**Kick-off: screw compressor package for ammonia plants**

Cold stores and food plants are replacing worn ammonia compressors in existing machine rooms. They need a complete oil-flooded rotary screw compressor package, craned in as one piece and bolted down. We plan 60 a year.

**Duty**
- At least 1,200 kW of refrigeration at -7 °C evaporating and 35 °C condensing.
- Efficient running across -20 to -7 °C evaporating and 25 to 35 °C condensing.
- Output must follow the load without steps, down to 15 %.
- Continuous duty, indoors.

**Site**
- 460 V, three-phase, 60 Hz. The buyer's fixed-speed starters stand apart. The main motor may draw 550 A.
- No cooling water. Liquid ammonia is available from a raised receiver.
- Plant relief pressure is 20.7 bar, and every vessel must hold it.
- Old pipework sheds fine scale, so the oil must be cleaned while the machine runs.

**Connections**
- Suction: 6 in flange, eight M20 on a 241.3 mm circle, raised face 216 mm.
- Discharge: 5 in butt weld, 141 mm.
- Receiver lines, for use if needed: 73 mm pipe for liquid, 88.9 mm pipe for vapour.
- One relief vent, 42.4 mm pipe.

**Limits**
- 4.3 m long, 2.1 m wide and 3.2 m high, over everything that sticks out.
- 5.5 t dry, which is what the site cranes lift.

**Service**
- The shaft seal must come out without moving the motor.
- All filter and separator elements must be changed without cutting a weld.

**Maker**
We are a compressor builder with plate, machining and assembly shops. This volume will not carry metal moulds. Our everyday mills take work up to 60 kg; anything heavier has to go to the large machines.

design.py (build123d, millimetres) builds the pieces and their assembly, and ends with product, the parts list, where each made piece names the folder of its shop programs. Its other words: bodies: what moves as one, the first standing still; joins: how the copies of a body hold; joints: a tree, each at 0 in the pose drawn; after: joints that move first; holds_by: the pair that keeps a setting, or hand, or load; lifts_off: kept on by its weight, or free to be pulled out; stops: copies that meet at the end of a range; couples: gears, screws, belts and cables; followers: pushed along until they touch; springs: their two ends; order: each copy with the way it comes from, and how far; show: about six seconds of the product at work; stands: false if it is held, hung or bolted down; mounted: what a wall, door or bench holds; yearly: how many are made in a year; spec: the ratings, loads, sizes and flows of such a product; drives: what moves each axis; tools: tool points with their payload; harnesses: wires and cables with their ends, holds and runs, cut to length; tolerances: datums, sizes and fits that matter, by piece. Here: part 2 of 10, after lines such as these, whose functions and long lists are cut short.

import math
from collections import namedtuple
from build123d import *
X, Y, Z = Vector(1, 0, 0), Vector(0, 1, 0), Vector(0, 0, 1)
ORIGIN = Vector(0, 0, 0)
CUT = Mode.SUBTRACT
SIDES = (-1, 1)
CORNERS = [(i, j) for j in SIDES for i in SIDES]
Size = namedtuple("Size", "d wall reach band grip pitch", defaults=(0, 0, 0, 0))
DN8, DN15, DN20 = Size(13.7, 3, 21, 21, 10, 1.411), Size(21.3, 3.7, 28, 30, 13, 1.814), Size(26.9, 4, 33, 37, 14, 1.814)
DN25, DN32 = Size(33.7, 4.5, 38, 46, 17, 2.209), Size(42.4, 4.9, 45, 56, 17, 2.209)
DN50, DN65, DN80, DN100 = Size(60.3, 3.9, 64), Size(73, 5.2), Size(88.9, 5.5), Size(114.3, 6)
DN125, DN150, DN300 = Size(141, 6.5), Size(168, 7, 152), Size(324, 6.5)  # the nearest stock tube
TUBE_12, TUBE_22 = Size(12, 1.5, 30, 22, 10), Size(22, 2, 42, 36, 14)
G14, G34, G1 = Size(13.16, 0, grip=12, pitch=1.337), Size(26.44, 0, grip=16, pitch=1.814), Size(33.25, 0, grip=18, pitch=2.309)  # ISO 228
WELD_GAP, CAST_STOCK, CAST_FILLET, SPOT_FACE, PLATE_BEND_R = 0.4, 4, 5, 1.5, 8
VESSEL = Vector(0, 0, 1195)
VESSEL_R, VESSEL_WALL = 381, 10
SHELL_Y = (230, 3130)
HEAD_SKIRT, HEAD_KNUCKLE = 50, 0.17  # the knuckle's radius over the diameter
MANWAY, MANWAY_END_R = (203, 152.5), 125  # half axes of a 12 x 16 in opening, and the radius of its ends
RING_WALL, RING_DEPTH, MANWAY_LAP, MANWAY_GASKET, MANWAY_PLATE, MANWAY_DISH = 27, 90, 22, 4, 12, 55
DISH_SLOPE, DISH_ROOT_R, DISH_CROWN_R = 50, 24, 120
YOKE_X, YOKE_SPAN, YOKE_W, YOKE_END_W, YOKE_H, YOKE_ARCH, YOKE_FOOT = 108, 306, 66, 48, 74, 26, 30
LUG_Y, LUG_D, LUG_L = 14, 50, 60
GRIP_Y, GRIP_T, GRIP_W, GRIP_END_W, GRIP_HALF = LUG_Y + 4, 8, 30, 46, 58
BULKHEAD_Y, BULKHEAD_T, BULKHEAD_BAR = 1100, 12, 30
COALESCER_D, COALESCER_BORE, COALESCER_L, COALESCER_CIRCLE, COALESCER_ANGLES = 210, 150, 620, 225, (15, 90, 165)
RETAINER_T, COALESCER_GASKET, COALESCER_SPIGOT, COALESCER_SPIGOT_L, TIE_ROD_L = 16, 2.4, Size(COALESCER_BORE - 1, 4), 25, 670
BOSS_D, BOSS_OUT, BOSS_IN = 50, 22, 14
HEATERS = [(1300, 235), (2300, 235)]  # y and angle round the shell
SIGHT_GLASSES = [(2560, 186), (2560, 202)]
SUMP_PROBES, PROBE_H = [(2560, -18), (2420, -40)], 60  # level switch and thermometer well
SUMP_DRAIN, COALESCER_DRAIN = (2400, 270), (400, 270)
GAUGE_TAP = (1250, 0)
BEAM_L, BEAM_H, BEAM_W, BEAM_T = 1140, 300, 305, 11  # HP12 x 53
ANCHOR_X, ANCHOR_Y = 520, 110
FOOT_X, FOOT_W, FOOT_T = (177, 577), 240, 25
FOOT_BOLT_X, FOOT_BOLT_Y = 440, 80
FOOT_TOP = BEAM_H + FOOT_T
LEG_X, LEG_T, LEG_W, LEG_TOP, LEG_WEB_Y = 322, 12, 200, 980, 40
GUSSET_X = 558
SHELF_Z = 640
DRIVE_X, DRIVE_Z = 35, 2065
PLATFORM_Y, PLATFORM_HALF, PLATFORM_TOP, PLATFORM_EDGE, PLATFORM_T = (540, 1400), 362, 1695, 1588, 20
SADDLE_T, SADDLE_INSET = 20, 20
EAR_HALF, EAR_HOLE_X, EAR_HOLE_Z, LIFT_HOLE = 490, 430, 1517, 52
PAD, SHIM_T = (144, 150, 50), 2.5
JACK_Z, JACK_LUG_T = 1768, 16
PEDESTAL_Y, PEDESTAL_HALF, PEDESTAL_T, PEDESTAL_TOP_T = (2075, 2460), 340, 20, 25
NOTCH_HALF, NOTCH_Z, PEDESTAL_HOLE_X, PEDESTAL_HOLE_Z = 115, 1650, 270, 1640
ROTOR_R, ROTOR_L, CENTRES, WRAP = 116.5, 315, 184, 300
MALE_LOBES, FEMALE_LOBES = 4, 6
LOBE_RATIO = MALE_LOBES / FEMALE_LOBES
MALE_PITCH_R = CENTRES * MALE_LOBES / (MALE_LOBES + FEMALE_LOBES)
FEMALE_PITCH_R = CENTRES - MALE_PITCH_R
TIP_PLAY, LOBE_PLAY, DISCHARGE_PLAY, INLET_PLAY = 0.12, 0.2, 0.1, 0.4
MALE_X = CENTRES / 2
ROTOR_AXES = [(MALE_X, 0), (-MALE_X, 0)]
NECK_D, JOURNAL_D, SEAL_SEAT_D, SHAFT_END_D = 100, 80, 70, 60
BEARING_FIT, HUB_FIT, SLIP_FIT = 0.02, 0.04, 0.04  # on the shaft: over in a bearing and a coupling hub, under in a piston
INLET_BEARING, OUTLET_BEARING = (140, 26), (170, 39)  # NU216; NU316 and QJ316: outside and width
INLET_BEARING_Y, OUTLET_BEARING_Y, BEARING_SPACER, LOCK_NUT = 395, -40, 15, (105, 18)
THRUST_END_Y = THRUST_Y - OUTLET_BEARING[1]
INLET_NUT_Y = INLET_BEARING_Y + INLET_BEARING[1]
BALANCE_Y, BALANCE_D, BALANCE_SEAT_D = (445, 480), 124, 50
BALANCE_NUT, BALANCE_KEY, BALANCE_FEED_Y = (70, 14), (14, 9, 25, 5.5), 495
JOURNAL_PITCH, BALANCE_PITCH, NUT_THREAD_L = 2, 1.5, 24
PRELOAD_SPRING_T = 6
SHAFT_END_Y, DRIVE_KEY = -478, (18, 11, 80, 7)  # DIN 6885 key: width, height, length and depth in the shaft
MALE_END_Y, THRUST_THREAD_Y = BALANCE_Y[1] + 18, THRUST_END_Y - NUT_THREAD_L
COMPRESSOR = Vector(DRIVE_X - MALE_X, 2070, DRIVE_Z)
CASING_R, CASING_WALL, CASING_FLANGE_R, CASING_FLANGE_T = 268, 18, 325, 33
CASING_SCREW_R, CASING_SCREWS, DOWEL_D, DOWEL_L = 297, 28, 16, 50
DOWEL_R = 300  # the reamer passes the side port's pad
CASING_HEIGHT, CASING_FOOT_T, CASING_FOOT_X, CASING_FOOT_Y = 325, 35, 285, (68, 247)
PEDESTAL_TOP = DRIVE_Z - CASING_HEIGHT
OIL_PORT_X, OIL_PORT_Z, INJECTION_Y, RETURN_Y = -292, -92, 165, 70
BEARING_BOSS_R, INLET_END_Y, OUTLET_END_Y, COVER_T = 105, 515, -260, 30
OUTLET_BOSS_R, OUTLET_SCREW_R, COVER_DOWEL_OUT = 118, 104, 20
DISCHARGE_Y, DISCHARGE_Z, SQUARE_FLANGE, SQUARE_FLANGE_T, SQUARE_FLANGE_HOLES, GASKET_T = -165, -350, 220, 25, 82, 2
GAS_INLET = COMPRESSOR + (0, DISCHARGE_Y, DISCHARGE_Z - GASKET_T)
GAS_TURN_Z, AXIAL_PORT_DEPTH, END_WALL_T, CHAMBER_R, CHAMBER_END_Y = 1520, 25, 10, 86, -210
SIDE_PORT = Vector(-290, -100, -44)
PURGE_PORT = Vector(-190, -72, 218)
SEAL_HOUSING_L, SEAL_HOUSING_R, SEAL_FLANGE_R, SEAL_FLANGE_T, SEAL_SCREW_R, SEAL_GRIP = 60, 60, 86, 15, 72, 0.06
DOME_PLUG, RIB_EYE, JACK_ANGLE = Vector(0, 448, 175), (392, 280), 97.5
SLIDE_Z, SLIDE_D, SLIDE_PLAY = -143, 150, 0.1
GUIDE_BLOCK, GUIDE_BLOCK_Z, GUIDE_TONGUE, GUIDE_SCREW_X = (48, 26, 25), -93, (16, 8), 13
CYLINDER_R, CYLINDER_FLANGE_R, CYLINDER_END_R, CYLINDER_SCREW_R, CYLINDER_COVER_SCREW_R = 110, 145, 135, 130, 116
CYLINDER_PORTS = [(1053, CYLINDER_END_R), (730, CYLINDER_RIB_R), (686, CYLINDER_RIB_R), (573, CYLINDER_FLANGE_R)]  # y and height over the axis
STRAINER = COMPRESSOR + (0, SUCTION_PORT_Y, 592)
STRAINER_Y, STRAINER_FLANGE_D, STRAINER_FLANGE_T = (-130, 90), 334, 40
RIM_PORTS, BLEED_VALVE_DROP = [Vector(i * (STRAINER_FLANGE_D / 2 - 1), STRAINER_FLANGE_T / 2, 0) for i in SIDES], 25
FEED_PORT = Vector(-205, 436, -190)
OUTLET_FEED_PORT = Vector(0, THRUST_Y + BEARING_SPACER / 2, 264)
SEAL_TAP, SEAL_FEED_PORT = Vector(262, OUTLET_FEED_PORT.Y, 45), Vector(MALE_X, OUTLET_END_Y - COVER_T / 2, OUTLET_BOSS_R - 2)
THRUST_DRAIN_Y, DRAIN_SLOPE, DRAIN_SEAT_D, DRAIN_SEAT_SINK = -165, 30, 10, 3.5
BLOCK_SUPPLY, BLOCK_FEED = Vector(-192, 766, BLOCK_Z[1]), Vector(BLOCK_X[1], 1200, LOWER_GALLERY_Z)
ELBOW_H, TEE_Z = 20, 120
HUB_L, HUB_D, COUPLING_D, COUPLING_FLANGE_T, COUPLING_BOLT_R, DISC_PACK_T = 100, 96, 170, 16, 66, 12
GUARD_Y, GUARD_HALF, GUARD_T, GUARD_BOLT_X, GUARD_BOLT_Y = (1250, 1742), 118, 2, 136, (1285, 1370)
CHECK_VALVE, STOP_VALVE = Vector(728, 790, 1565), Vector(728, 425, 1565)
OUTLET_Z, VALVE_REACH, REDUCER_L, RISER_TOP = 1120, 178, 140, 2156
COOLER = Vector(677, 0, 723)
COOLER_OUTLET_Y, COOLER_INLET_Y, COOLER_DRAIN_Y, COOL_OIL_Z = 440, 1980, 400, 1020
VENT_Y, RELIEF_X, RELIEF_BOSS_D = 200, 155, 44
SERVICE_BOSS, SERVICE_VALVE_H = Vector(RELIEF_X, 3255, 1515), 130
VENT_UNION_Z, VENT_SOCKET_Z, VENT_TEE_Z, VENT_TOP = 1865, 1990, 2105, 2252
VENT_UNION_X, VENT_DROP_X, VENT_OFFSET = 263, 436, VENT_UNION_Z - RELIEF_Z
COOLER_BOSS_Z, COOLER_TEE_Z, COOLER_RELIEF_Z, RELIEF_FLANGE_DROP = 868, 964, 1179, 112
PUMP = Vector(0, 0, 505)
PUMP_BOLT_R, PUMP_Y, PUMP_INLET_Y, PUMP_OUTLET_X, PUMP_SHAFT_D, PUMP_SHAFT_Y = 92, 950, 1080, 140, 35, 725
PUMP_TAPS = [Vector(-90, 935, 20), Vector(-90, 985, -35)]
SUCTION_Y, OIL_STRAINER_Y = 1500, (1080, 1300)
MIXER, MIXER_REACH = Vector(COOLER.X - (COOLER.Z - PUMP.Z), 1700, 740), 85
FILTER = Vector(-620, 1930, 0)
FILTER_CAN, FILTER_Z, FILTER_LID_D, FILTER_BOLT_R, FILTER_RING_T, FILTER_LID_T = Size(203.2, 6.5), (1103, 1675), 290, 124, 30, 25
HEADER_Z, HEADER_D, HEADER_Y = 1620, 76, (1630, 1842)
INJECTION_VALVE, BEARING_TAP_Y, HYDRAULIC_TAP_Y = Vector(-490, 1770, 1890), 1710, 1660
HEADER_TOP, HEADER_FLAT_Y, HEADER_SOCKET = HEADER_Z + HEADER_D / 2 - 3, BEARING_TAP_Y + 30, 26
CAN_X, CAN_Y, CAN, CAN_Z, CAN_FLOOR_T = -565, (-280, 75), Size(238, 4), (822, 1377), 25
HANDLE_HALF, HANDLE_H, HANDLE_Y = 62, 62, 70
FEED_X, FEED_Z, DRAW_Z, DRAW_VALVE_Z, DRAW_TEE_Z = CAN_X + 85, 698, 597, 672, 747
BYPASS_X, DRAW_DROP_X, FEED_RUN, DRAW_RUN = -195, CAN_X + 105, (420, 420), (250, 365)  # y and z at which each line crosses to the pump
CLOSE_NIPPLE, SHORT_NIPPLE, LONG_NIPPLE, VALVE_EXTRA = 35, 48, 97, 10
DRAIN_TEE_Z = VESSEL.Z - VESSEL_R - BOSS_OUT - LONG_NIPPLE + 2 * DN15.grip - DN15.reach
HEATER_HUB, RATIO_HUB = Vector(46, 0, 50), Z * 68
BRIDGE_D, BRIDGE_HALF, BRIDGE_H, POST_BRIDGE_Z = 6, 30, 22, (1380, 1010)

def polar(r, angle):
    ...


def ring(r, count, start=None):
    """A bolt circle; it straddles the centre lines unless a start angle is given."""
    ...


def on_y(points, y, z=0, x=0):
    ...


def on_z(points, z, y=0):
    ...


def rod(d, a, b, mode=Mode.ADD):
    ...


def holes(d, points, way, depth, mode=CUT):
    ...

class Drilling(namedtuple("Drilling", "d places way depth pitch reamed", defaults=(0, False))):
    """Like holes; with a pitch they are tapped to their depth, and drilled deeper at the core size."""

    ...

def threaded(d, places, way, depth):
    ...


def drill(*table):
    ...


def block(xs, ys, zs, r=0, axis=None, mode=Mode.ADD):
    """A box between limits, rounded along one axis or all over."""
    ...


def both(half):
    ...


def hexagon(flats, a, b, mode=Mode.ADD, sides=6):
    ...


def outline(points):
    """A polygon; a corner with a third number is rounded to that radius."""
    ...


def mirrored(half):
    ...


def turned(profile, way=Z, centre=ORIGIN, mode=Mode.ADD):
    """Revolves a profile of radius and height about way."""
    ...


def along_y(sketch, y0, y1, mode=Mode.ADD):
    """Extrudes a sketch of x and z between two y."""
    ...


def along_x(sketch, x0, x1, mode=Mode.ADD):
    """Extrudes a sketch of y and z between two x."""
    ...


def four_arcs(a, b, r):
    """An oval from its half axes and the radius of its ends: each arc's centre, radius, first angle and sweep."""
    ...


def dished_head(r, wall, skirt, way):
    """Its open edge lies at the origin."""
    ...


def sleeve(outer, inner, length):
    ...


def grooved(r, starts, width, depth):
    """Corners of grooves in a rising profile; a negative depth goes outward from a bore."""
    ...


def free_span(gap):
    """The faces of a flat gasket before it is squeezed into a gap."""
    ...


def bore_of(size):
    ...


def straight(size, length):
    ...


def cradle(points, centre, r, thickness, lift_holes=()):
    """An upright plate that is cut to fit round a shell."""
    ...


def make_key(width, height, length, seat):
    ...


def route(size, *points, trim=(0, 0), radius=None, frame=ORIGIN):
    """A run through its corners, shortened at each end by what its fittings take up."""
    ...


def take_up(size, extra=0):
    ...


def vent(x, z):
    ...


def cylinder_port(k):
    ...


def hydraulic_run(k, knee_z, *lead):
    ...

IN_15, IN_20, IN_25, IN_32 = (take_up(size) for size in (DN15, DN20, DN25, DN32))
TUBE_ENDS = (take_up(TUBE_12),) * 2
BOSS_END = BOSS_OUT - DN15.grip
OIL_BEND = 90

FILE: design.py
VENT_STACK = route(DN32, vent(DRIVE_X, VENT_TEE_Z), vent(DRIVE_X, VENT_TOP), trim=(IN_32, 0))
VENT_INNER = route(DN25, vent(DRIVE_X, VENT_TEE_Z), vent(VENT_UNION_X, VENT_TEE_Z), trim=(IN_25 + 20, IN_25))
VENT_OUTER = route(DN25, vent(VENT_UNION_X, VENT_TEE_Z), vent(VENT_DROP_X, VENT_TEE_Z), trim=(IN_25, IN_25))
VENT_LEAN = math.degrees(math.asin(VENT_OFFSET / (VENT_TEE_Z - COOLER_RELIEF_Z)))
VENT_SWING = Pos(vent(VENT_DROP_X, COOLER_RELIEF_Z)) * Rot(VENT_LEAN, 0, 0)  # the drop leans out to a swing joint of two elbows
VENT_KNEE = Z * polar(VENT_TEE_Z - COOLER_RELIEF_Z, VENT_LEAN)[0]
VENT_DROP = route(DN25, ORIGIN, VENT_KNEE, trim=(IN_25, IN_25))
VENT_TAIL = route(DN25, vent(VENT_DROP_X, COOLER_RELIEF_Z), vent(COOLER.X, COOLER_RELIEF_Z), trim=(IN_25, IN_25 + VALVE_EXTRA))
COOLER_FOOT = route(DN15, vent(COOLER.X, COOLER_BOSS_Z), vent(COOLER.X, COOLER_TEE_Z), trim=(BOSS_END, IN_15))
COOLER_NECK = route(DN15, vent(COOLER.X, COOLER_TEE_Z), vent(COOLER.X, COOLER_RELIEF_Z), trim=(IN_15, RELIEF_FLANGE_DROP - DN15.grip))
SERVICE_VALVE = SERVICE_BOSS + Z * SERVICE_VALVE_H
SERVICE_NIPPLE = route(DN20, SERVICE_BOSS, SERVICE_VALVE, trim=(BOSS_OUT - DN20.grip, IN_20 + VALVE_EXTRA))
PURGE_NIPPLE = route(DN8, PURGE_PORT + X * DN8.grip, PURGE_PORT - X * 180, frame=COMPRESSOR)

PUMP_TEE = Vector(MIXER.X, MIXER.Y, PUMP.Z)
SUCTION_RUN = route(DN50, (0, SUCTION_Y, VESSEL.Z - VESSEL_R + 35), (0, SUCTION_Y, PUMP.Z), (0, OIL_STRAINER_Y[1], PUMP.Z), radius=OIL_BEND)
PUMP_RUN = route(DN50, (PUMP_OUTLET_X, PUMP_Y, PUMP.Z), (MIXER.X, PUMP_Y, PUMP.Z), PUMP_TEE, trim=(0, DN50.reach), radius=OIL_BEND)
HOT_RUN = route(DN50, PUMP_TEE, (MIXER.X, COOLER_INLET_Y, PUMP.Z), COOLER + Y * COOLER_INLET_Y, trim=(DN50.reach, 150), radius=OIL_BEND)
MIXER_RUN = route(DN50, PUMP_TEE, MIXER, trim=(DN50.reach, MIXER_REACH))
COOL_RUN = route(DN50, (COOLER.X, COOLER_OUTLET_Y + 130, COOL_OIL_Z), (COOLER.X, 1150, COOL_OIL_Z), (MIXER.X, 1400, COOL_OIL_Z), (MIXER.X, MIXER.Y, COOL_OIL_Z), MIXER,
                 trim=(0, MIXER_REACH), radius=OIL_BEND)
FILTER_RUN = route(DN50, MIXER, (-300, MIXER.Y, MIXER.Z), FILTER + Z * MIXER.Z, FILTER + Z * FILTER_Z[0], trim=(MIXER_REACH, 20), radius=OIL_BEND)
INJECTION_TAP = Vector(FILTER.X, INJECTION_VALVE.Y, HEADER_Z)
INJECTION_PORT, RETURN_PORT = (COMPRESSOR + (OIL_PORT_X, y, OIL_PORT_Z) for y in (INJECTION_Y, RETURN_Y))
INJECTION_RISER = route(DN20, INJECTION_TAP, (INJECTION_VALVE.X, INJECTION_VALVE.Y, HEADER_Z), INJECTION_VALVE, trim=(HEADER_SOCKET, 45))
INJECTION_RUN = route(TUBE_22, INJECTION_VALVE, INJECTION_VALVE + Y * 140, (INJECTION_VALVE.X, INJECTION_PORT.Y, INJECTION_PORT.Z), INJECTION_PORT, trim=(take_up(TUBE_22, 20), take_up(TUBE_22)))
OUTLET_FEED = COMPRESSOR + OUTLET_FEED_PORT
OUTLET_FEED_RUN = route(TUBE_12, (FILTER.X, BEARING_TAP_Y, HEADER_TOP), (FILTER.X, BEARING_TAP_Y, 1790), (-180, BEARING_TAP_Y, 1790), (-180, BEARING_TAP_Y, 2250),
                        OUTLET_FEED + (0, -90, 70), OUTLET_FEED + Z * 70, OUTLET_FEED, trim=TUBE_ENDS)
SEAL_ELBOW = SEAL_TAP + X * ELBOW_H
SEAL_FEED_RUN = route(TUBE_12, SEAL_ELBOW, (SEAL_ELBOW.X, SEAL_ELBOW.Y, 200), (SEAL_FEED_PORT.X, SEAL_FEED_PORT.Y, 200), SEAL_FEED_PORT, trim=TUBE_ENDS, frame=COMPRESSOR)
SUPPLY_PORT, SUPPLY_X, SUPPLY_Z = COMPRESSOR + BLOCK_SUPPLY, -164, 1665
SUPPLY_RUN = route(TUBE_12, (FILTER.X, HYDRAULIC_TAP_Y, HEADER_TOP), (FILTER.X, HYDRAULIC_TAP_Y, 1750), (-410, HYDRAULIC_TAP_Y, 1750), (-300, HYDRAULIC_TAP_Y, SUPPLY_Z),
                   (SUPPLY_X - 20, HYDRAULIC_TAP_Y, SUPPLY_Z), (SUPPLY_X - 20, 2010, SUPPLY_Z), (SUPPLY_X, 2065, SUPPLY_Z), (SUPPLY_X, 2680, SUPPLY_Z),
                   (SUPPLY_PORT.X, 2710, SUPPLY_Z), SUPPLY_PORT + (0, -60, 66), SUPPLY_PORT + Z * 66, SUPPLY_PORT, trim=TUBE_ENDS)
FEED_ELBOW = BLOCK_FEED + X * ELBOW_H
INLET_FEED_RUN = route(TUBE_12, FEED_PORT, FEED_PORT - Z * 198, (FEED_ELBOW.X, 560, -345), (FEED_ELBOW.X, FEED_ELBOW.Y - 70, -345), FEED_ELBOW + (0, -70, -60), FEED_ELBOW - Z * 60, FEED_ELBOW,
                       trim=TUBE_ENDS, frame=COMPRESSOR)
TUBE_TEE = Vector(0, CYLINDER_PORTS[1][0], TEE_Z)
UNLOAD_RUN = hydraulic_run(0, -214, cylinder_port(0) + Z * ELBOW_H)
LOAD_RUN = hydraulic_run(1, -205, TUBE_TEE, Vector(0, 975, TEE_Z))
RATIO_UP_RUN = hydraulic_run(2, -159, cylinder_port(2) + Z * ELBOW_H)
RATIO_DOWN_RUN = hydraulic_run(3, -170, cylinder_port(3) + Z * ELBOW_H)
LOAD_RISER = route(TUBE_12, cylinder_port(1), TUBE_TEE, trim=TUBE_ENDS, frame=COMPRESSOR)
BLEED_UNION = Vector(-115, 490, 205)
BLEED_PORT, THERMOMETER_PORT = (STRAINER + Y * STRAINER_Y[1] + mouth for mouth in RIM_PORTS)
BLEED_ELBOW = BLEED_PORT - COMPRESSOR - X * ELBOW_H
BLEED_LOWER = route(TUBE_12, TUBE_TEE, (0, 600, TEE_Z), (BLEED_UNION.X, BLEED_UNION.Y, TEE_Z), BLEED_UNION, trim=TUBE_ENDS, frame=COMPRESSOR)
BLEED_UPPER = route(TUBE_12, BLEED_UNION, (BLEED_UNION.X, BLEED_UNION.Y, 335), (BLEED_ELBOW.X, BLEED_ELBOW.Y, 335), BLEED_ELBOW,
                    trim=(take_up(TUBE_12), take_up(TUBE_12, BLEED_VALVE_DROP)), frame=COMPRESSOR)

DRAIN_TEE = Vector(0, COALESCER_DRAIN[0], DRAIN_TEE_Z)
DRAIN_VALVE_X = 2 * IN_15 + VALVE_EXTRA + LONG_NIPPLE
VALVE_END = DN15.reach + VALVE_EXTRA
RETURN_START = DRAIN_TEE - X * (DRAIN_VALVE_X + VALVE_END)
RETURN_RUN = route(TUBE_12, RETURN_START, RETURN_START - X * 50, (-260, DRAIN_TEE.Y, 745), (-345, DRAIN_TEE.Y, 745), (-345, DRAIN_TEE.Y, 900), (-420, 640, 1000),
                   (-420, RETURN_PORT.Y, 1000), (-420, RETURN_PORT.Y, RETURN_PORT.Z), RETURN_PORT, trim=TUBE_ENDS)
COOLER_DRAIN = COOLER + (0, COOLER_DRAIN_Y, -DN300.d / 2)
COOLER_DRAIN_ELBOW = COOLER_DRAIN - Z * (BOSS_END + SHORT_NIPPLE + IN_15)

FEED_ADAPTER, DRAW_ELBOW = Vector(-345, *FEED_RUN), Vector(BYPASS_X, *DRAW_RUN)
DRAW_ADAPTER = DRAW_ELBOW + Y * (2 * IN_15 + SHORT_NIPPLE)
CAN_LINK = route(DN15, (0, CAN_Y[0], 0), (0, CAN_Y[1], 0), trim=(IN_15, IN_15))
FEED_VALVE, DRAW_UNION = Vector(FEED_X, CAN_Y[1] + 2 * IN_15 + VALVE_EXTRA + CLOSE_NIPPLE, FEED_Z), Vector(CAN_X, sum(CAN_Y) / 2, DRAW_Z)
DRAW_NIPPLE = (CAN_Y[1] - CAN_Y[0]) / 2 - 2 * IN_15
FEED_PIPE = route(DN15, FEED_VALVE, (FEED_X, FEED_RUN[0], FEED_Z), (FEED_X, *FEED_RUN), FEED_ADAPTER, trim=(IN_15 + VALVE_EXTRA, IN_15))
DRAW_PIPE = route(DN15, (CAN_X, CAN_Y[1], DRAW_Z), (CAN_X, DRAW_RUN[0], DRAW_Z), (DRAW_DROP_X, DRAW_RUN[0], DRAW_Z), (DRAW_DROP_X, *DRAW_RUN), DRAW_ELBOW, trim=(IN_15, IN_15), radius=35)
FEED_TAP, DRAW_TAP = (PUMP + tap - X * ELBOW_H for tap in PUMP_TAPS)
FEED_TUBE = route(TUBE_12, FEED_TAP, FEED_TAP - Y * 55, (-160, 820, FEED_RUN[1]), (-160, 740, FEED_RUN[1]), (BYPASS_X, 680, FEED_RUN[1]), (BYPASS_X, *FEED_RUN), FEED_ADAPTER, trim=TUBE_ENDS)
DRAW_TUBE = route(TUBE_12, DRAW_TAP, DRAW_TAP - Y * 70, (-160, 840, DRAW_RUN[1]), (-160, 740, DRAW_RUN[1]), (BYPASS_X, 680, DRAW_RUN[1]), DRAW_ADAPTER, trim=TUBE_ENDS)
HANDLE = route(Size(12, 0), -X * HANDLE_HALF, (-HANDLE_HALF, 0, HANDLE_H), (HANDLE_HALF, 0, HANDLE_H), X * HANDLE_HALF, radius=18)
BRIDGE = route(Size(BRIDGE_D, 0), -X * BRIDGE_HALF, (-BRIDGE_HALF, 0, BRIDGE_H), (BRIDGE_HALF, 0, BRIDGE_H), X * BRIDGE_HALF, radius=9)


# Skid and legs

def skid_beam_holes():
    return [Drilling(22, [(i * FOOT_BOLT_X, j * FOOT_BOLT_Y, BEAM_H) for i, j in CORNERS], -Z, BEAM_T), Drilling(22, [(i * ANCHOR_X, j * ANCHOR_Y, 0) for i, j in CORNERS], Z, BEAM_T)]


def make_skid_beam():
    with BuildPart() as beam:
        w, t = BEAM_W / 2, BEAM_T
        along_x(outline(mirrored([(w, 0), (w, t), (t / 2, t), (t / 2, BEAM_H - t), (w, BEAM_H - t), (w, BEAM_H)])), *both(BEAM_L / 2))
        drill(*skid_beam_holes())
    return beam.part


def foot_plate_holes():
    return [Drilling(24, [(FOOT_BOLT_X, y, 0) for y in both(FOOT_BOLT_Y)], Z, FOOT_T)]


def make_foot_plate():
    with BuildPart() as plate:
        block(FOOT_X, both(FOOT_W / 2), (0, FOOT_T))
        drill(*foot_plate_holes())
    return plate.part


def make_leg_web():
    return cradle([(FOOT_X[0], FOOT_TOP), (LEG_X, FOOT_TOP), (LEG_X, LEG_TOP), (FOOT_X[0], LEG_TOP)], (0, VESSEL.Z), VESSEL_R, LEG_T)


def make_leg_flange():
    with BuildPart() as plate:
        block((LEG_X, LEG_X + LEG_T), both(LEG_W / 2), (FOOT_TOP, LEG_TOP))
    return plate.part


def make_leg_gusset():
    with BuildPart() as plate:
        x = LEG_X + LEG_T
        along_y(outline([(x, FOOT_TOP), (GUSSET_X, FOOT_TOP), (GUSSET_X, FOOT_TOP + 20), (x + 12, LEG_TOP - 20), (x, LEG_TOP - 20)]), *both(LEG_T / 2))
    return plate.part


def make_cooler_bracket():
    x, top = LEG_X + LEG_T, SHELF_Z - LEG_T
    return cradle([(x, 490), (COOLER.X - 40, 556), (COOLER.X - 40, top), (x, top)], (COOLER.X, COOLER.Z), DN300.d / 2, LEG_T)


def make_cooler_hanger():
    with BuildPart() as plate:
        add(cradle([(150, 880), (540, 590), (620, 590), (560, 770), (340, 1060)], (0, VESSEL.Z), VESSEL_R, LEG_T))
        holes(DN300.d, [COOLER], Y, LEG_T)
    return plate.part


def make_cooler_shelf():
    with BuildPart() as plate:
        tip = COOLER.X - math.sqrt((DN300.d / 2) ** 2 - (COOLER.Z - SHELF_Z) ** 2)
        block((LEG_X + LEG_T, tip), (-90, -LEG_T / 2), (SHELF_Z - LEG_T, SHELF_Z))
    return plate.part


# Separator

def separator_shell_holes():
    """Each is cut from outside; the gas nozzles lie off the centre."""
    r, bosses = VESSEL_R, [(y, on_y([polar(1, angle)], 0)[0]) for y, angle in [*HEATERS, *SIGHT_GLASSES, *SUMP_PROBES, SUMP_DRAIN, COALESCER_DRAIN, GAUGE_TAP]]
    return [Drilling(DN150.d + WELD_GAP, [(GAS_INLET.X, GAS_INLET.Y, r)], -Z, 60), Drilling(DN150.d + WELD_GAP, [(r, CHECK_VALVE.Y, OUTLET_Z - VESSEL.Z)], -X, 60),
            Drilling(DN50.d + WELD_GAP, [(0, SUCTION_Y, -r)], Z, 15), *(Drilling(BOSS_D + WELD_GAP, [Y * y + out * r], -out, 15) for y, out in bosses)]


def make_separator_shell():
    with BuildPart() as shell:
        rod(2 * VESSEL_R, Y * SHELL_Y[0], Y * SHELL_Y[1])
        rod(2 * (VESSEL_R - VESSEL_WALL), Y * SHELL_Y[0], Y * SHELL_Y[1], CUT)
        drill(*separator_shell_holes())
    return shell.part


def manway_arcs():
    return four_arcs(*MANWAY, MANWAY_END_R)


def oval(grow, inner=None):
    with BuildSketch() as shape:
        with BuildLine():
            for centre, r, first, angle in manway_arcs():
                CenterArc(centre, r + grow, first, angle)
        make_face()
        if inner is not None:
            add(oval(inner), mode=CUT)
    return shape.sketch


def relief_hole(y):
    return Drilling(RELIEF_BOSS_D + WELD_GAP, [(RELIEF_X, y, VESSEL_R)], -Z, 120)


def make_front_head():
    with BuildPart() as head:
        dished_head(VESSEL_R, VESSEL_WALL, HEAD_SKIRT, -Y)
        along_y(oval(RING_WALL + WELD_GAP / 2), -VESSEL_R, 0, CUT)
        drill(relief_hole(VENT_Y - SHELL_Y[0]))
    return head.part


def make_rear_head():
    with BuildPart() as head:
        dished_head(VESSEL_R, VESSEL_WALL, HEAD_SKIRT, Y)
        drill(relief_hole(SERVICE_BOSS.Y - SHELL_Y[1]))
    return head.part


def make_manway_ring():
    with BuildPart() as collar:
        along_y(oval(RING_WALL, 0), 0, RING_DEPTH)
    return collar.part


def make_manway_gasket():
    with BuildPart() as gasket:
        along_y(oval(MANWAY_LAP, 0), *free_span(MANWAY_GASKET))
    return gasket.part


def oval_dish(under, back):
    """The crown of the manway cover, filled up to y = back; its face lies so far under the cover's outer one."""
    (run, rise), root, crown = polar(1, DISH_SLOPE), DISH_ROOT_R + under, DISH_CROWN_R - under
    lean = (1 - run) / rise
    foot, flat = root * lean, 120
    section = [(-10, back), (-10, under), (foot, under, root), (foot + MANWAY_DISH * run / rise, under - MANWAY_DISH, crown), (flat, under - MANWAY_DISH), (flat, back)]
    with BuildPart() as dish:
        along_y(oval(-flat), under - MANWAY_DISH, back)
        for (x, z), r, first, angle in manway_arcs():
            out = on_y([polar(1, first)], 0)[0]
            face = Plane((x, 0, z), x_dir=out, z_dir=out.cross(Y)) * outline([(r - inset, *rest) for inset, *rest in section])
            revolve(face.faces(), Axis((x, 0, z), -Y), angle)
    return dish.part


def manway_cover_holes():
    return [Drilling(LUG_D + WELD_GAP, [(x, -MANWAY_DISH, 0) for x in both(YOKE_X)], Y, 2 * MANWAY_PLATE)]


def make_manway_cover():
    with BuildPart() as cover:
        along_y(oval(MANWAY_LAP), 0, MANWAY_PLATE)
        add(oval_dish(0, MANWAY_PLATE))
        add(oval_dish(MANWAY_PLATE, 2 * MANWAY_PLATE), mode=CUT)
        drill(*manway_cover_holes())
    return cover.part


def lug_thread():
    return threaded(24, [ORIGIN], -Z, 39)


def make_manway_lug():
    with BuildPart() as lug:
        turned([(0, -LUG_L), (LUG_D / 2, -LUG_L), (LUG_D / 2, -2), (LUG_D / 2 - 2, 0), (0, 0)])
        drill(lug_thread())
    return lug.part


def make_manway_grip():
    with BuildPart() as grip:
        half = [(GRIP_HALF, GRIP_W / 2, 16), (GRIP_HALF + 12, GRIP_END_W / 2, 8), (YOKE_X, GRIP_END_W / 2)]
        along_y(outline(mirrored([*half, *[(x, -z, *r) for x, z, *r in half[::-1]]])), 0, GRIP_T)
        holes(LUG_D, both(X * YOKE_X), Y, GRIP_T)
    return grip.part


def yoke_casting():
    """Parted along its middle, with stock on the feet and the crown."""
    end, heel, rise, stock = YOKE_SPAN / 2, YOKE_SPAN / 2 - YOKE_FOOT, YOKE_ARCH, 2 * SPOT_FACE
    with BuildSketch() as plan:
        with BuildLine():
            flanks = [ThreePointArc((i * YOKE_END_W / 2, -end - 1), (i * YOKE_W / 2, 0), (i * YOKE_END_W / 2, end + 1)) for i in SIDES]
            Line(*(flank @ 0 for flank in flanks))
            Line(*(flank @ 1 for flank in flanks))
        make_face()
    with BuildPart() as yoke:
        with BuildSketch(Plane.YZ) as arch:
            with BuildLine():
                ThreePointArc((-rise, -end), (-YOKE_H - stock, 0), (-rise, end))
                Polyline((-rise, end), (stock, end), (stock, heel))
                ThreePointArc((stock, heel), (-rise, 0), (stock, -heel))
                Polyline((stock, -heel), (stock, -end), (-rise, -end))
            make_face()
            fillet(arch.vertices().group_by(Axis.X)[0], 24)
        extrude(arch.sketch, YOKE_W / 2 + 1, both=True, taper=1.5)
        along_y(plan.sketch, -2 * YOKE_H, 2 * stock, Mode.INTERSECT)
        fillet([e for e in yoke.edges() if abs(e.center().X) > YOKE_END_W / 2 - 1 and (e.center().Y < -rise - 2 or abs(e.center().Z) > end - 12)], 20)
    return yoke.part


def yoke_hole():
    return Drilling(26, [Y * -YOKE_H], Y, YOKE_H + 4 - YOKE_ARCH)


def make_manway_yoke():
    with BuildPart() as yoke:
        add(yoke_casting())
        block(both(YOKE_W), (-YOKE_H, 0), both(YOKE_SPAN), mode=Mode.INTERSECT)
        drill(yoke_hole())
    return yoke.part


def coalescer_seats(y):
    return on_y([polar(COALESCER_CIRCLE, a) for a in COALESCER_ANGLES], y)


def bulkhead_holes():
    return [threaded(12, coalescer_seats(0), Y, BULKHEAD_T)]


def make_separator_bulkhead():  # a cross in each opening takes the element's tie rod
    with BuildPart() as plate:
        with BuildSketch() as blank:
            Circle(VESSEL_R - VESSEL_WALL - WELD_GAP / 2)
            with Locations([polar(COALESCER_CIRCLE, a) for a in COALESCER_ANGLES]):
                Circle(bore_of(COALESCER_SPIGOT) / 2, mode=CUT)
                Rectangle(COALESCER_BORE, BULKHEAD_BAR)
                Rectangle(BULKHEAD_BAR, COALESCER_BORE)
            fillet([v for wire in blank.face().inner_wires() for v in wire.vertices()], 8)
        along_y(blank.sketch, 0, BULKHEAD_T)
        drill(*bulkhead_holes())
    return plate.part


def cartridge(outer, inner, length):
    """A filter element between two end caps."""
    with BuildPart() as element:
        r = outer / 2
        turned([(inner / 2, 0), (r, 0), (r, 14), (r - 3, 14), (r - 3, length - 14), (r, length - 14), (r, length), (inner / 2, length)])
    return element.part


def make_coalescer():
    return cartridge(COALESCER_D, COALESCER_BORE, COALESCER_L)


def make_coalescer_spigot():  # it centres an end of the element
    return straight(COALESCER_SPIGOT, COALESCER_SPIGOT_L)


def make_coalescer_gasket():
    with BuildPart() as gasket:
        low, high = free_span(COALESCER_GASKET)
        rod(COALESCER_D - 20, Z * low, Z * high)
        Hole(COALESCER_BORE / 2)
    return gasket.part


def make_coalescer_retainer():
    return sleeve(COALESCER_D - 10, 13, RETAINER_T)


def boss_port(thread):
    return Drilling(thread.d, [Z * BOSS_OUT], -Z, thread.grip + 3, thread.pitch)


def weld_boss(outer, thread, inside=BOSS_IN):
    with BuildPart() as boss:
        bore = boss_port(thread).core / 2
        turned([(bore, -inside), (outer / 2, -inside), (outer / 2, BOSS_OUT - 1), (outer / 2 - 1, BOSS_OUT), (bore, BOSS_OUT)])
        drill(boss_port(thread))
    return boss.part


def make_sump_boss():
    return weld_boss(BOSS_D, G1)


def make_drain_boss():
    return weld_boss(BOSS_D, DN15)


def make_relief_boss():
    return weld_boss(RELIEF_BOSS_D, DN20, 34)


def make_sump_heater():
    with BuildPart() as heater:
        turned([(0, -270), (12, -270), (12, -G1.grip), (G1.d / 2, -G1.grip), (G1.d / 2, 16), (36, 16), (36, 85, 6), (0, 85)])
        hexagon(46, ORIGIN, Z * 16)
        rod(DN15.band, Z * HEATER_HUB.Z, HEATER_HUB)
        holes(DN15.d, [HEATER_HUB], -X, DN15.grip + 3)
    return heater.part


def make_sight_glass():
    with BuildPart() as glass:
        hexagon(41, ORIGIN, Z * 14)
        rod(G1.d, ORIGIN, Z * -G1.grip)
        holes(26, [Z * 14], -Z, 4)
        holes(26, [ORIGIN], -Z, G1.grip)
    return glass.part


def make_sump_probe():
    with BuildPart() as probe:
        turned([(0, -130), (8, -130), (8, -G1.grip), (G1.d / 2, -G1.grip), (G1.d / 2, 14), (15, 14), (15, PROBE_H), (0, PROBE_H)])
        holes(12, [Z * PROBE_H], -Z, 10)  # socket M12 to IEC 61076-2-101, and its insert
        holes(8, [Z * PROBE_H], -Z, 10, Mode.ADD)
        hexagon(41, ORIGIN, Z * 14)
    return probe.part


def make_gas_inlet_pipe():
    return straight(DN150, GAS_INLET.Z - SQUARE_FLANGE_T - GAS_TURN_Z)


def square_flange_holes(z, y=0):
    return on_z([(i * SQUARE_FLANGE_HOLES, j * SQUARE_FLANGE_HOLES) for i, j in CORNERS], z, y)


def square_flange(low, high):
    with BuildPart() as flange:
        block(both(SQUARE_FLANGE / 2), both(SQUARE_FLANGE / 2), (low, high), 28, Axis.Z)
        holes(bore_of(DN150), [Z * low], Z, high - low)
        holes(22, square_flange_holes(low), Z, high - low)
    return flange.part


def make_gas_inlet_flange():
    return square_flange(-SQUARE_FLANGE_T, 0)


def make_port_gasket():
    return square_flange(*free_span(GASKET_T))


def make_weld_elbow():
    with BuildPart() as elbow:  # ASME B16.9 short radius; its ends face -x and +z
        with BuildSketch(Plane.YZ.offset(-DN150.reach)):
            Circle(DN150.d / 2)
            Circle(bore_of(DN150) / 2, mode=CUT)
        revolve(axis=Axis((-DN150.reach, 0, DN150.reach), -Y), revolution_arc=90)
    return elbow.part


# Motor platform and compressor pedestal

def platform_holes():
    return [threaded(8, [(x, y - PLATFORM_Y[0], 0) for x in both(GUARD_BOLT_X) for y in GUARD_BOLT_Y], -Z, PLATFORM_T)]


def make_motor_platform():
    with BuildPart() as platform:
        block(both(PLATFORM_HALF), (0, PLATFORM_Y[1] - PLATFORM_Y[0]), (-PLATFORM_T, 0))
        drill(*platform_holes())
    return platform.part


def make_platform_skirt():
    with BuildPart() as skirt:
        block(both(PLATFORM_T / 2), (0, PLATFORM_Y[1] - PLATFORM_Y[0]), (PLATFORM_EDGE - PLATFORM_TOP, -PLATFORM_T))
    return skirt.part


def make_lifting_saddle():
    inner, top = PLATFORM_HALF - PLATFORM_T, PLATFORM_TOP - PLATFORM_T
    half = [(inner, top), (inner, PLATFORM_EDGE), (EAR_HALF, PLATFORM_EDGE), (EAR_HALF, 1478, 50), (PLATFORM_HALF - 4, 1405), (PLATFORM_HALF - 4, 1260)]
    return cradle(mirrored(half), (-DRIVE_X, VESSEL.Z), VESSEL_R, SADDLE_T, [(i * EAR_HOLE_X, EAR_HOLE_Z) for i in SIDES])


def make_rear_saddle():
    inner = PLATFORM_HALF - PLATFORM_T
    return cradle(mirrored([(inner, PLATFORM_TOP - PLATFORM_T), (inner, 1450)]), (-DRIVE_X, VESSEL.Z), VESSEL_R, SADDLE_T)


def motor_pad_holes():
    return [threaded(20, [Z * PAD[2]], -Z, PAD[2])]


def make_motor_pad():
    with BuildPart() as pad:
        block(both(PAD[0] / 2), both(PAD[1] / 2), (0, PAD[2]))
        drill(*motor_pad_holes())
    return pad.part


def make_motor_shim():
    with BuildPart() as shim:
        block(both(48), both(60), (0, SHIM_T), 5, Axis.Z)
        Hole(12)
    return shim.part


def jack_lug_holes():
    return [threaded(16, [Z * (JACK_Z - PLATFORM_TOP)], X, JACK_LUG_T)]


def make_jack_lug():
    with BuildPart() as lug:
        block((0, JACK_LUG_T), both(25), (0, JACK_Z - PLATFORM_TOP + 24))
        drill(*jack_lug_holes())
    return lug.part


def make_pedestal_plate(lift_holes=()):
    top = PEDESTAL_TOP - PEDESTAL_TOP_T
    half = [(NOTCH_HALF, NOTCH_Z, 10), (NOTCH_HALF, top), (PEDESTAL_HALF, top), (PEDESTAL_HALF, 1260)]
    return cradle(mirrored(half), (-COMPRESSOR.X, VESSEL.Z), VESSEL_R, PEDESTAL_T, lift_holes)


def make_lifting_plate():
    return make_pedestal_plate([(x, PEDESTAL_HOLE_Z) for x in both(PEDESTAL_HOLE_X)])


def pedestal_top_holes():
    return [threaded(24, [(CASING_FOOT_X, COMPRESSOR.Y + y - PEDESTAL_Y[0], -PEDESTAL_TOP_T / 2) for y in CASING_FOOT_Y], Z, PEDESTAL_TOP_T)]

def make_pedestal_top():
    with BuildPart() as plate:
        half = (PEDESTAL_Y[1] + PEDESTAL_T - PEDESTAL_Y[0]) / 2
        block((NOTCH_HALF, PEDESTAL_HALF), (0, 2 * half), both(PEDESTAL_TOP_T / 2))
        drill(*pedestal_top_holes())
    return plate.part


# Rotors

def mesh_angles():
    """The male's turn at which its tip crosses the female's pitch circle, and that point's angle in the flute."""
    entry = math.degrees(math.acos((CENTRES**2 + ROTOR_R**2 - FEMALE_PITCH_R**2) / (2 * CENTRES * ROTOR_R)))
    u, v = polar(ROTOR_R, entry)
    return entry, math.degrees(math.atan2(v, CENTRES - u)) - entry * LOBE_RATIO


def spun(point, angle):
    return Vector(*point).rotate(Axis.Z, angle)


def lobed(edges, lobes):
    with BuildSketch() as section:
        with BuildLine():
            add([e.rotate(Axis.Z, 360 * k / lobes) for k in range(lobes) for e in edges])
        make_face()
    return section.face()


def land(pitch_r, rise, start, end):
    """What lies between two flanks: a round off the pitch circle at each end and a concentric arc."""
    step = math.degrees(abs(rise) / pitch_r)
    top, mid, lean = pitch_r + rise, pitch_r + rise * math.sqrt(0.5), step * (1 - math.sqrt(0.5))
    return [Edge.make_three_point_arc(polar(pitch_r, start), polar(mid, start + lean), polar(top, start + step)),
            Edge.make_three_point_arc(polar(top, start + step), polar(top, (start + end) / 2), polar(top, end - step)),
            Edge.make_three_point_arc(polar(top, end - step), polar(mid, end - lean), polar(pitch_r, end))]


def flute_angle():
    """Where the round flank of a flute meets the female's pitch circle."""
    return 2 * math.degrees(math.asin((ROTOR_R - MALE_PITCH_R) / (2 * FEMALE_PITCH_R)))


def male_section():
    """Leading flank: an arc about the pitch point. Trailing flank: the path of the flute's edge."""
    entry, edge = mesh_angles()
    leave, lead = edge / LOBE_RATIO, flute_angle() / LOBE_RATIO
    turns = [leave - (leave + entry) * math.sqrt(k / 12) for k in range(13)]
    trailing = [spun(X * CENTRES - Vector(*polar(FEMALE_PITCH_R, edge - t * LOBE_RATIO)), -t) for t in turns]
    leading = Edge.make_three_point_arc((ROTOR_R, 0), X * MALE_PITCH_R + polar(ROTOR_R - MALE_PITCH_R, 45), polar(MALE_PITCH_R, lead))
    root = land(MALE_PITCH_R, FEMALE_PITCH_R - ROTOR_R - LOBE_PLAY, lead, 360 / MALE_LOBES - leave)
    return lobed([Edge.make_spline(trailing), leading, *root], MALE_LOBES)


def female_section():
    """Leading flank: the same arc. Trailing flank: the path of the male's tip."""
    entry, edge = mesh_angles()
    play = math.degrees(1.5 * LOBE_PLAY / FEMALE_PITCH_R)
    depth = ROTOR_R - MALE_PITCH_R + LOBE_PLAY
    trailing = [spun(X * CENTRES - Vector(*polar(ROTOR_R + LOBE_PLAY * (1 - f), -entry * f)), (play - entry * LOBE_RATIO) * f) for f in (k / 12 for k in range(13))]
    leading = Edge.make_three_point_arc(polar(FEMALE_PITCH_R, -flute_angle() - play), X * FEMALE_PITCH_R - Vector(*polar(depth, 40)), trailing[0])
    crest = land(FEMALE_PITCH_R, ROTOR_R - FEMALE_PITCH_R, edge + play, 360 / FEMALE_LOBES - flute_angle() - play)
    return lobed([leading, Edge.make_spline(trailing), *crest], FEMALE_LOBES)


def helical_body(section, toward_mate, wrap):
    start = Plane(Y * DISCHARGE_PLAY, x_dir=toward_mate, z_dir=Y)
    add(Solid.extrude_linear_with_rotation(start * section, start.origin, Y * (ROTOR_L - DISCHARGE_PLAY - INLET_PLAY), wrap))


def stepped(steps, end):
    """The profile of a shaft from its steps: where each begins, and its diameter."""
    ends = [y for y, _ in steps[1:]] + [end]
    sides = [p for (y, d), to in zip(steps, ends) for p in ((d / 2, y), (d / 2, to))]
    (r0, y0), (r1, y1) = sides[0], sides[-1]
    return [(0, y0), (r0 - 1.5, y0), (r0, y0 + 1.5), *sides[1:-1], (r1, y1 - 1.5), (r1 - 1.5, y1), (0, y1)]


def keyseat(key, y, d):
    add(Pos(0, y, d / 2) * make_key(*key), mode=CUT)


def keyway_top(key, d):
    """How far a hub's keyway reaches from the axis."""
    return d / 2 + key[1] - key[3] + (0.4 if d > 58 else 0.3)


def journal(shoulder, way, seat_d, width, thread_d, pitch, end):
    """From a shoulder outward: grinding undercut, seat, thread relief, thread and its chamfer."""
    r, crest = seat_d / 2, thread_d / 2
    root, relief = crest - 0.75 * pitch, math.ceil(pitch)
    corners = [(r - 0.3, 0), (r - 0.3, 2), (r, 2), (r, width - relief), (root, width - relief), (root, width + relief), (crest, width + relief)]
    return [*((radius, shoulder + way * y) for radius, y in corners), (crest, end - way * 0.75 * pitch), (root, end)]


def rotor_journals():
    """The shaft that both rotors share, from the thrust nut's thread to the inlet nut's."""
    seat = JOURNAL_D + BEARING_FIT
    outlet = journal(OUTLET_BEARING_Y, -1, seat, OUTLET_BEARING_Y - THRUST_END_Y, JOURNAL_D, JOURNAL_PITCH, THRUST_THREAD_Y)
    inlet = journal(INLET_BEARING_Y, 1, seat, INLET_BEARING[1], JOURNAL_D, JOURNAL_PITCH, BALANCE_Y[0])
    return [*outlet[::-1], (NECK_D / 2, OUTLET_BEARING_Y), (NECK_D / 2, INLET_BEARING_Y), *inlet]


def male_shaft():
    r, seal, step = (SHAFT_END_D + HUB_FIT) / 2, SEAL_SEAT_D / 2, SHAFT_END_Y + HUB_L
    drive_end = [(r - 1.5, SHAFT_END_Y), (r, SHAFT_END_Y + 1.5), (r, step), (seal - 1, step), (seal, step + 3), (seal, THRUST_THREAD_Y)]
    return [*drive_end, *rotor_journals(), *journal(BALANCE_Y[0], 1, BALANCE_SEAT_D - SLIP_FIT, BALANCE_Y[1] - BALANCE_Y[0], BALANCE_SEAT_D, BALANCE_PITCH, MALE_END_Y)]


def solid_to_axis(profile):
    return [(0, profile[0][1]), *profile, (0, profile[-1][1])]


def male_keyseats():
    return [(DRIVE_KEY, SHAFT_END_Y + HUB_L / 2, SHAFT_END_D), (BALANCE_KEY, sum(BALANCE_Y) / 2, BALANCE_SEAT_D)]


def make_male_rotor():
    with BuildPart() as rotor:
        helical_body(male_section(), -X, WRAP)
        turned(solid_to_axis(male_shaft()), Y)
        for seat in male_keyseats():
            keyseat(*seat)
    return rotor.part


def make_female_rotor():
    with BuildPart() as rotor:
        helical_body(female_section(), X, -WRAP * LOBE_RATIO)
        turned(solid_to_axis(rotor_journals()), Y)
    return rotor.part


def make_bearing_outer(outer, width):
    with BuildPart() as race:
        inner = (JOURNAL_D + outer) / 4 + (outer - JOURNAL_D) / 8 + 0.05
        turned([(inner, 0), (outer / 2 - 2, 0), (outer / 2, 2), (outer / 2, width - 2), (outer / 2 - 2, width), (inner, width)])
    return race.part


def make_bearing_inner(outer, width, count, balls=False):
    """The inner ring with its cage and rolling elements."""
    mean, d = (JOURNAL_D + outer) / 4, (outer - JOURNAL_D) / 4
    with BuildPart() as race:
        rod(2 * mean - 0.6 * d, ORIGIN, Z * width)
        rod(2 * mean + 0.24 * d, Z * 0.05 * width, Z * 0.95 * width)
        with Locations(Z * width / 2), PolarLocations(mean, count):
            Sphere(d / 2, rotation=(0, 0, 180)) if balls else Cylinder(d / 2, 0.66 * width)
        Hole(JOURNAL_D / 2)
    return race.part


def make_lock_nut(thread, outer, width):
    with BuildPart() as nut:
        add(sleeve(outer, thread, width))
        with PolarLocations(outer / 2, 4):
            Box(7, 8, 3 * width, mode=CUT)
    return nut.part


def make_inner_spacer():  # ground to set the discharge end clearance
    return sleeve(NECK_D, JOURNAL_D + 0.1, BEARING_SPACER)


def cross_holes(d, outer, inner, z, ways=(X, -X)):
    """Holes through the wall of a sleeve."""
    return [Drilling(d, [Z * z - way * outer / 2], way, (outer - inner) / 2 + 1) for way in ways]


def outer_spacer_holes():
    return cross_holes(1.5, OUTLET_BEARING[0] - 6, OUTLET_BEARING[0] - 20, BEARING_SPACER / 2)


def make_outer_spacer():  # oil runs round its groove and is metered to both bearings
    with BuildPart() as spacer:
        r, bore = OUTLET_BEARING[0] / 2 - 0.05, OUTLET_BEARING[0] / 2 - 10
        turned([(bore, 0), (r, 0), *grooved(r, [3], BEARING_SPACER - 6, 2.95), (r, BEARING_SPACER), (bore, BEARING_SPACER)])
        drill(*outer_spacer_holes())
    return spacer.part


def thrust_sleeve_holes():
    return cross_holes(16, OUTLET_BEARING[0] - 8, OUTLET_BEARING[0] - 20, THRUST_END_Y - THRUST_DRAIN_Y, (X, Y, -X, -Y))


def make_thrust_sleeve():  # its waist leads spent oil to the drain
    with BuildPart() as bush:
        r, bore, length = OUTLET_BEARING[0] / 2 - 0.1, OUTLET_BEARING[0] / 2 - 10, THRUST_END_Y - OUTLET_END_Y - PRELOAD_SPRING_T
        turned([(bore, 0), (r - 1, 0), (r, 1), *grooved(r, [THRUST_END_Y - THRUST_DRAIN_Y - 15], 30, 3.9), (r, length - 1), (r - 1, length), (bore, length)])
        drill(*thrust_sleeve_holes())
    return bush.part


def make_preload_spring():  # it keeps the outer rings on their shoulder against 8 kN of reverse thrust
    with BuildPart() as spring:
        r, t = OUTLET_BEARING[0] / 2 - 0.5, 5
        turned([(r - 20, 0), (r - 19, 0), (r, PRELOAD_SPRING_T - t), (r, PRELOAD_SPRING_T), (r - 1, PRELOAD_SPRING_T), (r - 20, t)])
    return spring.part


def inlet_sleeve_holes(balanced):
    walls = INLET_BEARING[0] - 6, BALANCE_D
    jet = cross_holes(2, *walls, FEED_PORT.Y - INLET_NUT_Y, [X])
    return jet + cross_holes(8, *walls, BALANCE_FEED_Y - INLET_NUT_Y) if balanced else jet


def inlet_sleeve(balanced):
    """It holds an inlet bearing's outer ring. Oil runs round its grooves, to a jet at the bearing and, on the male, behind the balance piston."""
    with BuildPart() as bush:
        r, length = INLET_BEARING[0] / 2 - 0.04, INLET_END_Y - INLET_NUT_Y
        galleries = grooved(r, [y - INLET_NUT_Y - 6 for y in (FEED_PORT.Y, BALANCE_FEED_Y)], 12, 2.96)
        turned([(BALANCE_D / 2, 0), (r - 1, 0), (r, 1), *galleries, (r, length), (BALANCE_D / 2 + 1, length), (BALANCE_D / 2, length - 2)])
        drill(*inlet_sleeve_holes(balanced))
    return bush.part


def make_balance_sleeve():
    return inlet_sleeve(True)


def make_bearing_sleeve():
    return inlet_sleeve(False)


def make_balance_piston():  # with a labyrinth rim
    with BuildPart() as piston:
        r, length = BALANCE_D / 2 - 0.1, BALANCE_Y[1] - BALANCE_Y[0]
        turned([(BALANCE_SEAT_D / 2, 0), (r, 0), *grooved(r, (6, 13, 20, 27), 2, 1.5), (r, length), (BALANCE_SEAT_D / 2, length)])
        block((0, keyway_top(BALANCE_KEY, BALANCE_SEAT_D)), both(BALANCE_KEY[0] / 2), (0, length), mode=CUT)
    return piston.part


# Casings

def twin(r):
    """The figure of eight about both rotor axes."""
    with BuildSketch() as shape:
        with Locations(ROTOR_AXES):
            Circle(r)
    return shape.sketch


def twin_slot(r):
    with BuildSketch() as shape:
        SlotCenterToCenter(CENTRES, 2 * r)
    return shape.sketch


def slide_axis(y):
    return Vector(0, y, SLIDE_Z)


def casing_screws(y, behind_port=None):
    """The joint's screws; those behind the discharge neck and the side port go in from the rotor casing."""
    return on_y([(u, v) for u, v in ring(CASING_SCREW_R, CASING_SCREWS) if behind_port in (None, v < 0 and (abs(u) < 120 or u < SIDE_PORT.X))], y)


def casing_dowels(y):
    return on_y(ring(DOWEL_R, 2, 0), y)


def inlet_cover_screws(y):
    return on_y(mirrored([(MALE_X + u, v) for u, v in (polar(89, a) for a in (-48, -15, 30, 75, 120))]), y)


def inlet_cover_jacks(y):
    u, v = polar(89, JACK_ANGLE)
    return on_y(mirrored([(MALE_X + u, v)]), y)


def outlet_cover_screws(y):
    ends = [(MALE_X + u, v) for u, v in (polar(OUTLET_SCREW_R, a) for a in (-66, -22, 22, 66))]
    return on_y(mirrored([(MALE_X / 2, -OUTLET_SCREW_R), *ends, (MALE_X / 2, OUTLET_SCREW_R)]), y)


def outlet_cover_dowels(y):
    return on_y(ring(MALE_X + OUTLET_SCREW_R, 2, 0), y)


def seal_housing_screws(y):
    return on_y(ring(SEAL_SCREW_R, 6, 0), y, x=MALE_X)


def guide_block_screws(y, z=0, way=0):
    """On the block's face at y, or, with a way, on the floor of its pocket."""
    return on_y([(x, GUIDE_BLOCK_Z) for x in both(GUIDE_SCREW_X)], y + way * GUIDE_BLOCK[2], z)


def cylinder_screws(y):
    return on_y(ring(CYLINDER_SCREW_R, 12), y, SLIDE_Z)


def casing_feet(z):
    return [Vector(i * CASING_FOOT_X, y, z) for y in CASING_FOOT_Y for i in SIDES]


def bearing_drain(side, r, y, angle, toward, d, depth):
    """A hole that slants outward and down from a bearing's bore into the suction space."""
    u, v = polar(1, angle)
    outward, (along, across) = Vector(side * u, 0, v), polar(1, DRAIN_SLOPE)
    way = toward * along + outward * across
    return Drilling(d, [Vector(side * MALE_X, y, 0) + outward * r - way * d], way, depth + d)


def suction_jacket():
    """The passage round the bores, between the webs that carry them."""
    with BuildSketch() as jacket:
        Circle(CASING_R - CASING_WALL)
        add(twin(ROTOR_R + CASING_WALL), mode=CUT)
        with Locations((0, SLIDE_Z)):
            Circle(SLIDE_D / 2 + CASING_WALL, mode=CUT)
            Rectangle(70, 2 * -SLIDE_Z, mode=CUT)
        with Locations((0, OIL_PORT_Z)):
            Rectangle(2 * CASING_R, 32, mode=CUT)
        fillet(jacket.vertices(), 8)
    return jacket.sketch


def guide_block_outline(play=0):
    """The block with its tongue, about the slides' axis."""
    (w, h, _), (tongue, rise) = GUIDE_BLOCK, GUIDE_TONGUE
    side, low, high = w / 2 - play, GUIDE_BLOCK_Z - h / 2 + play, GUIDE_BLOCK_Z + h / 2 - play
    return mirrored([(side, low, 6), (side, high, 6), (tongue / 2 - play, high, 5.5), (tongue / 2 - play, rise - SLIDE_D / 2, 4)])
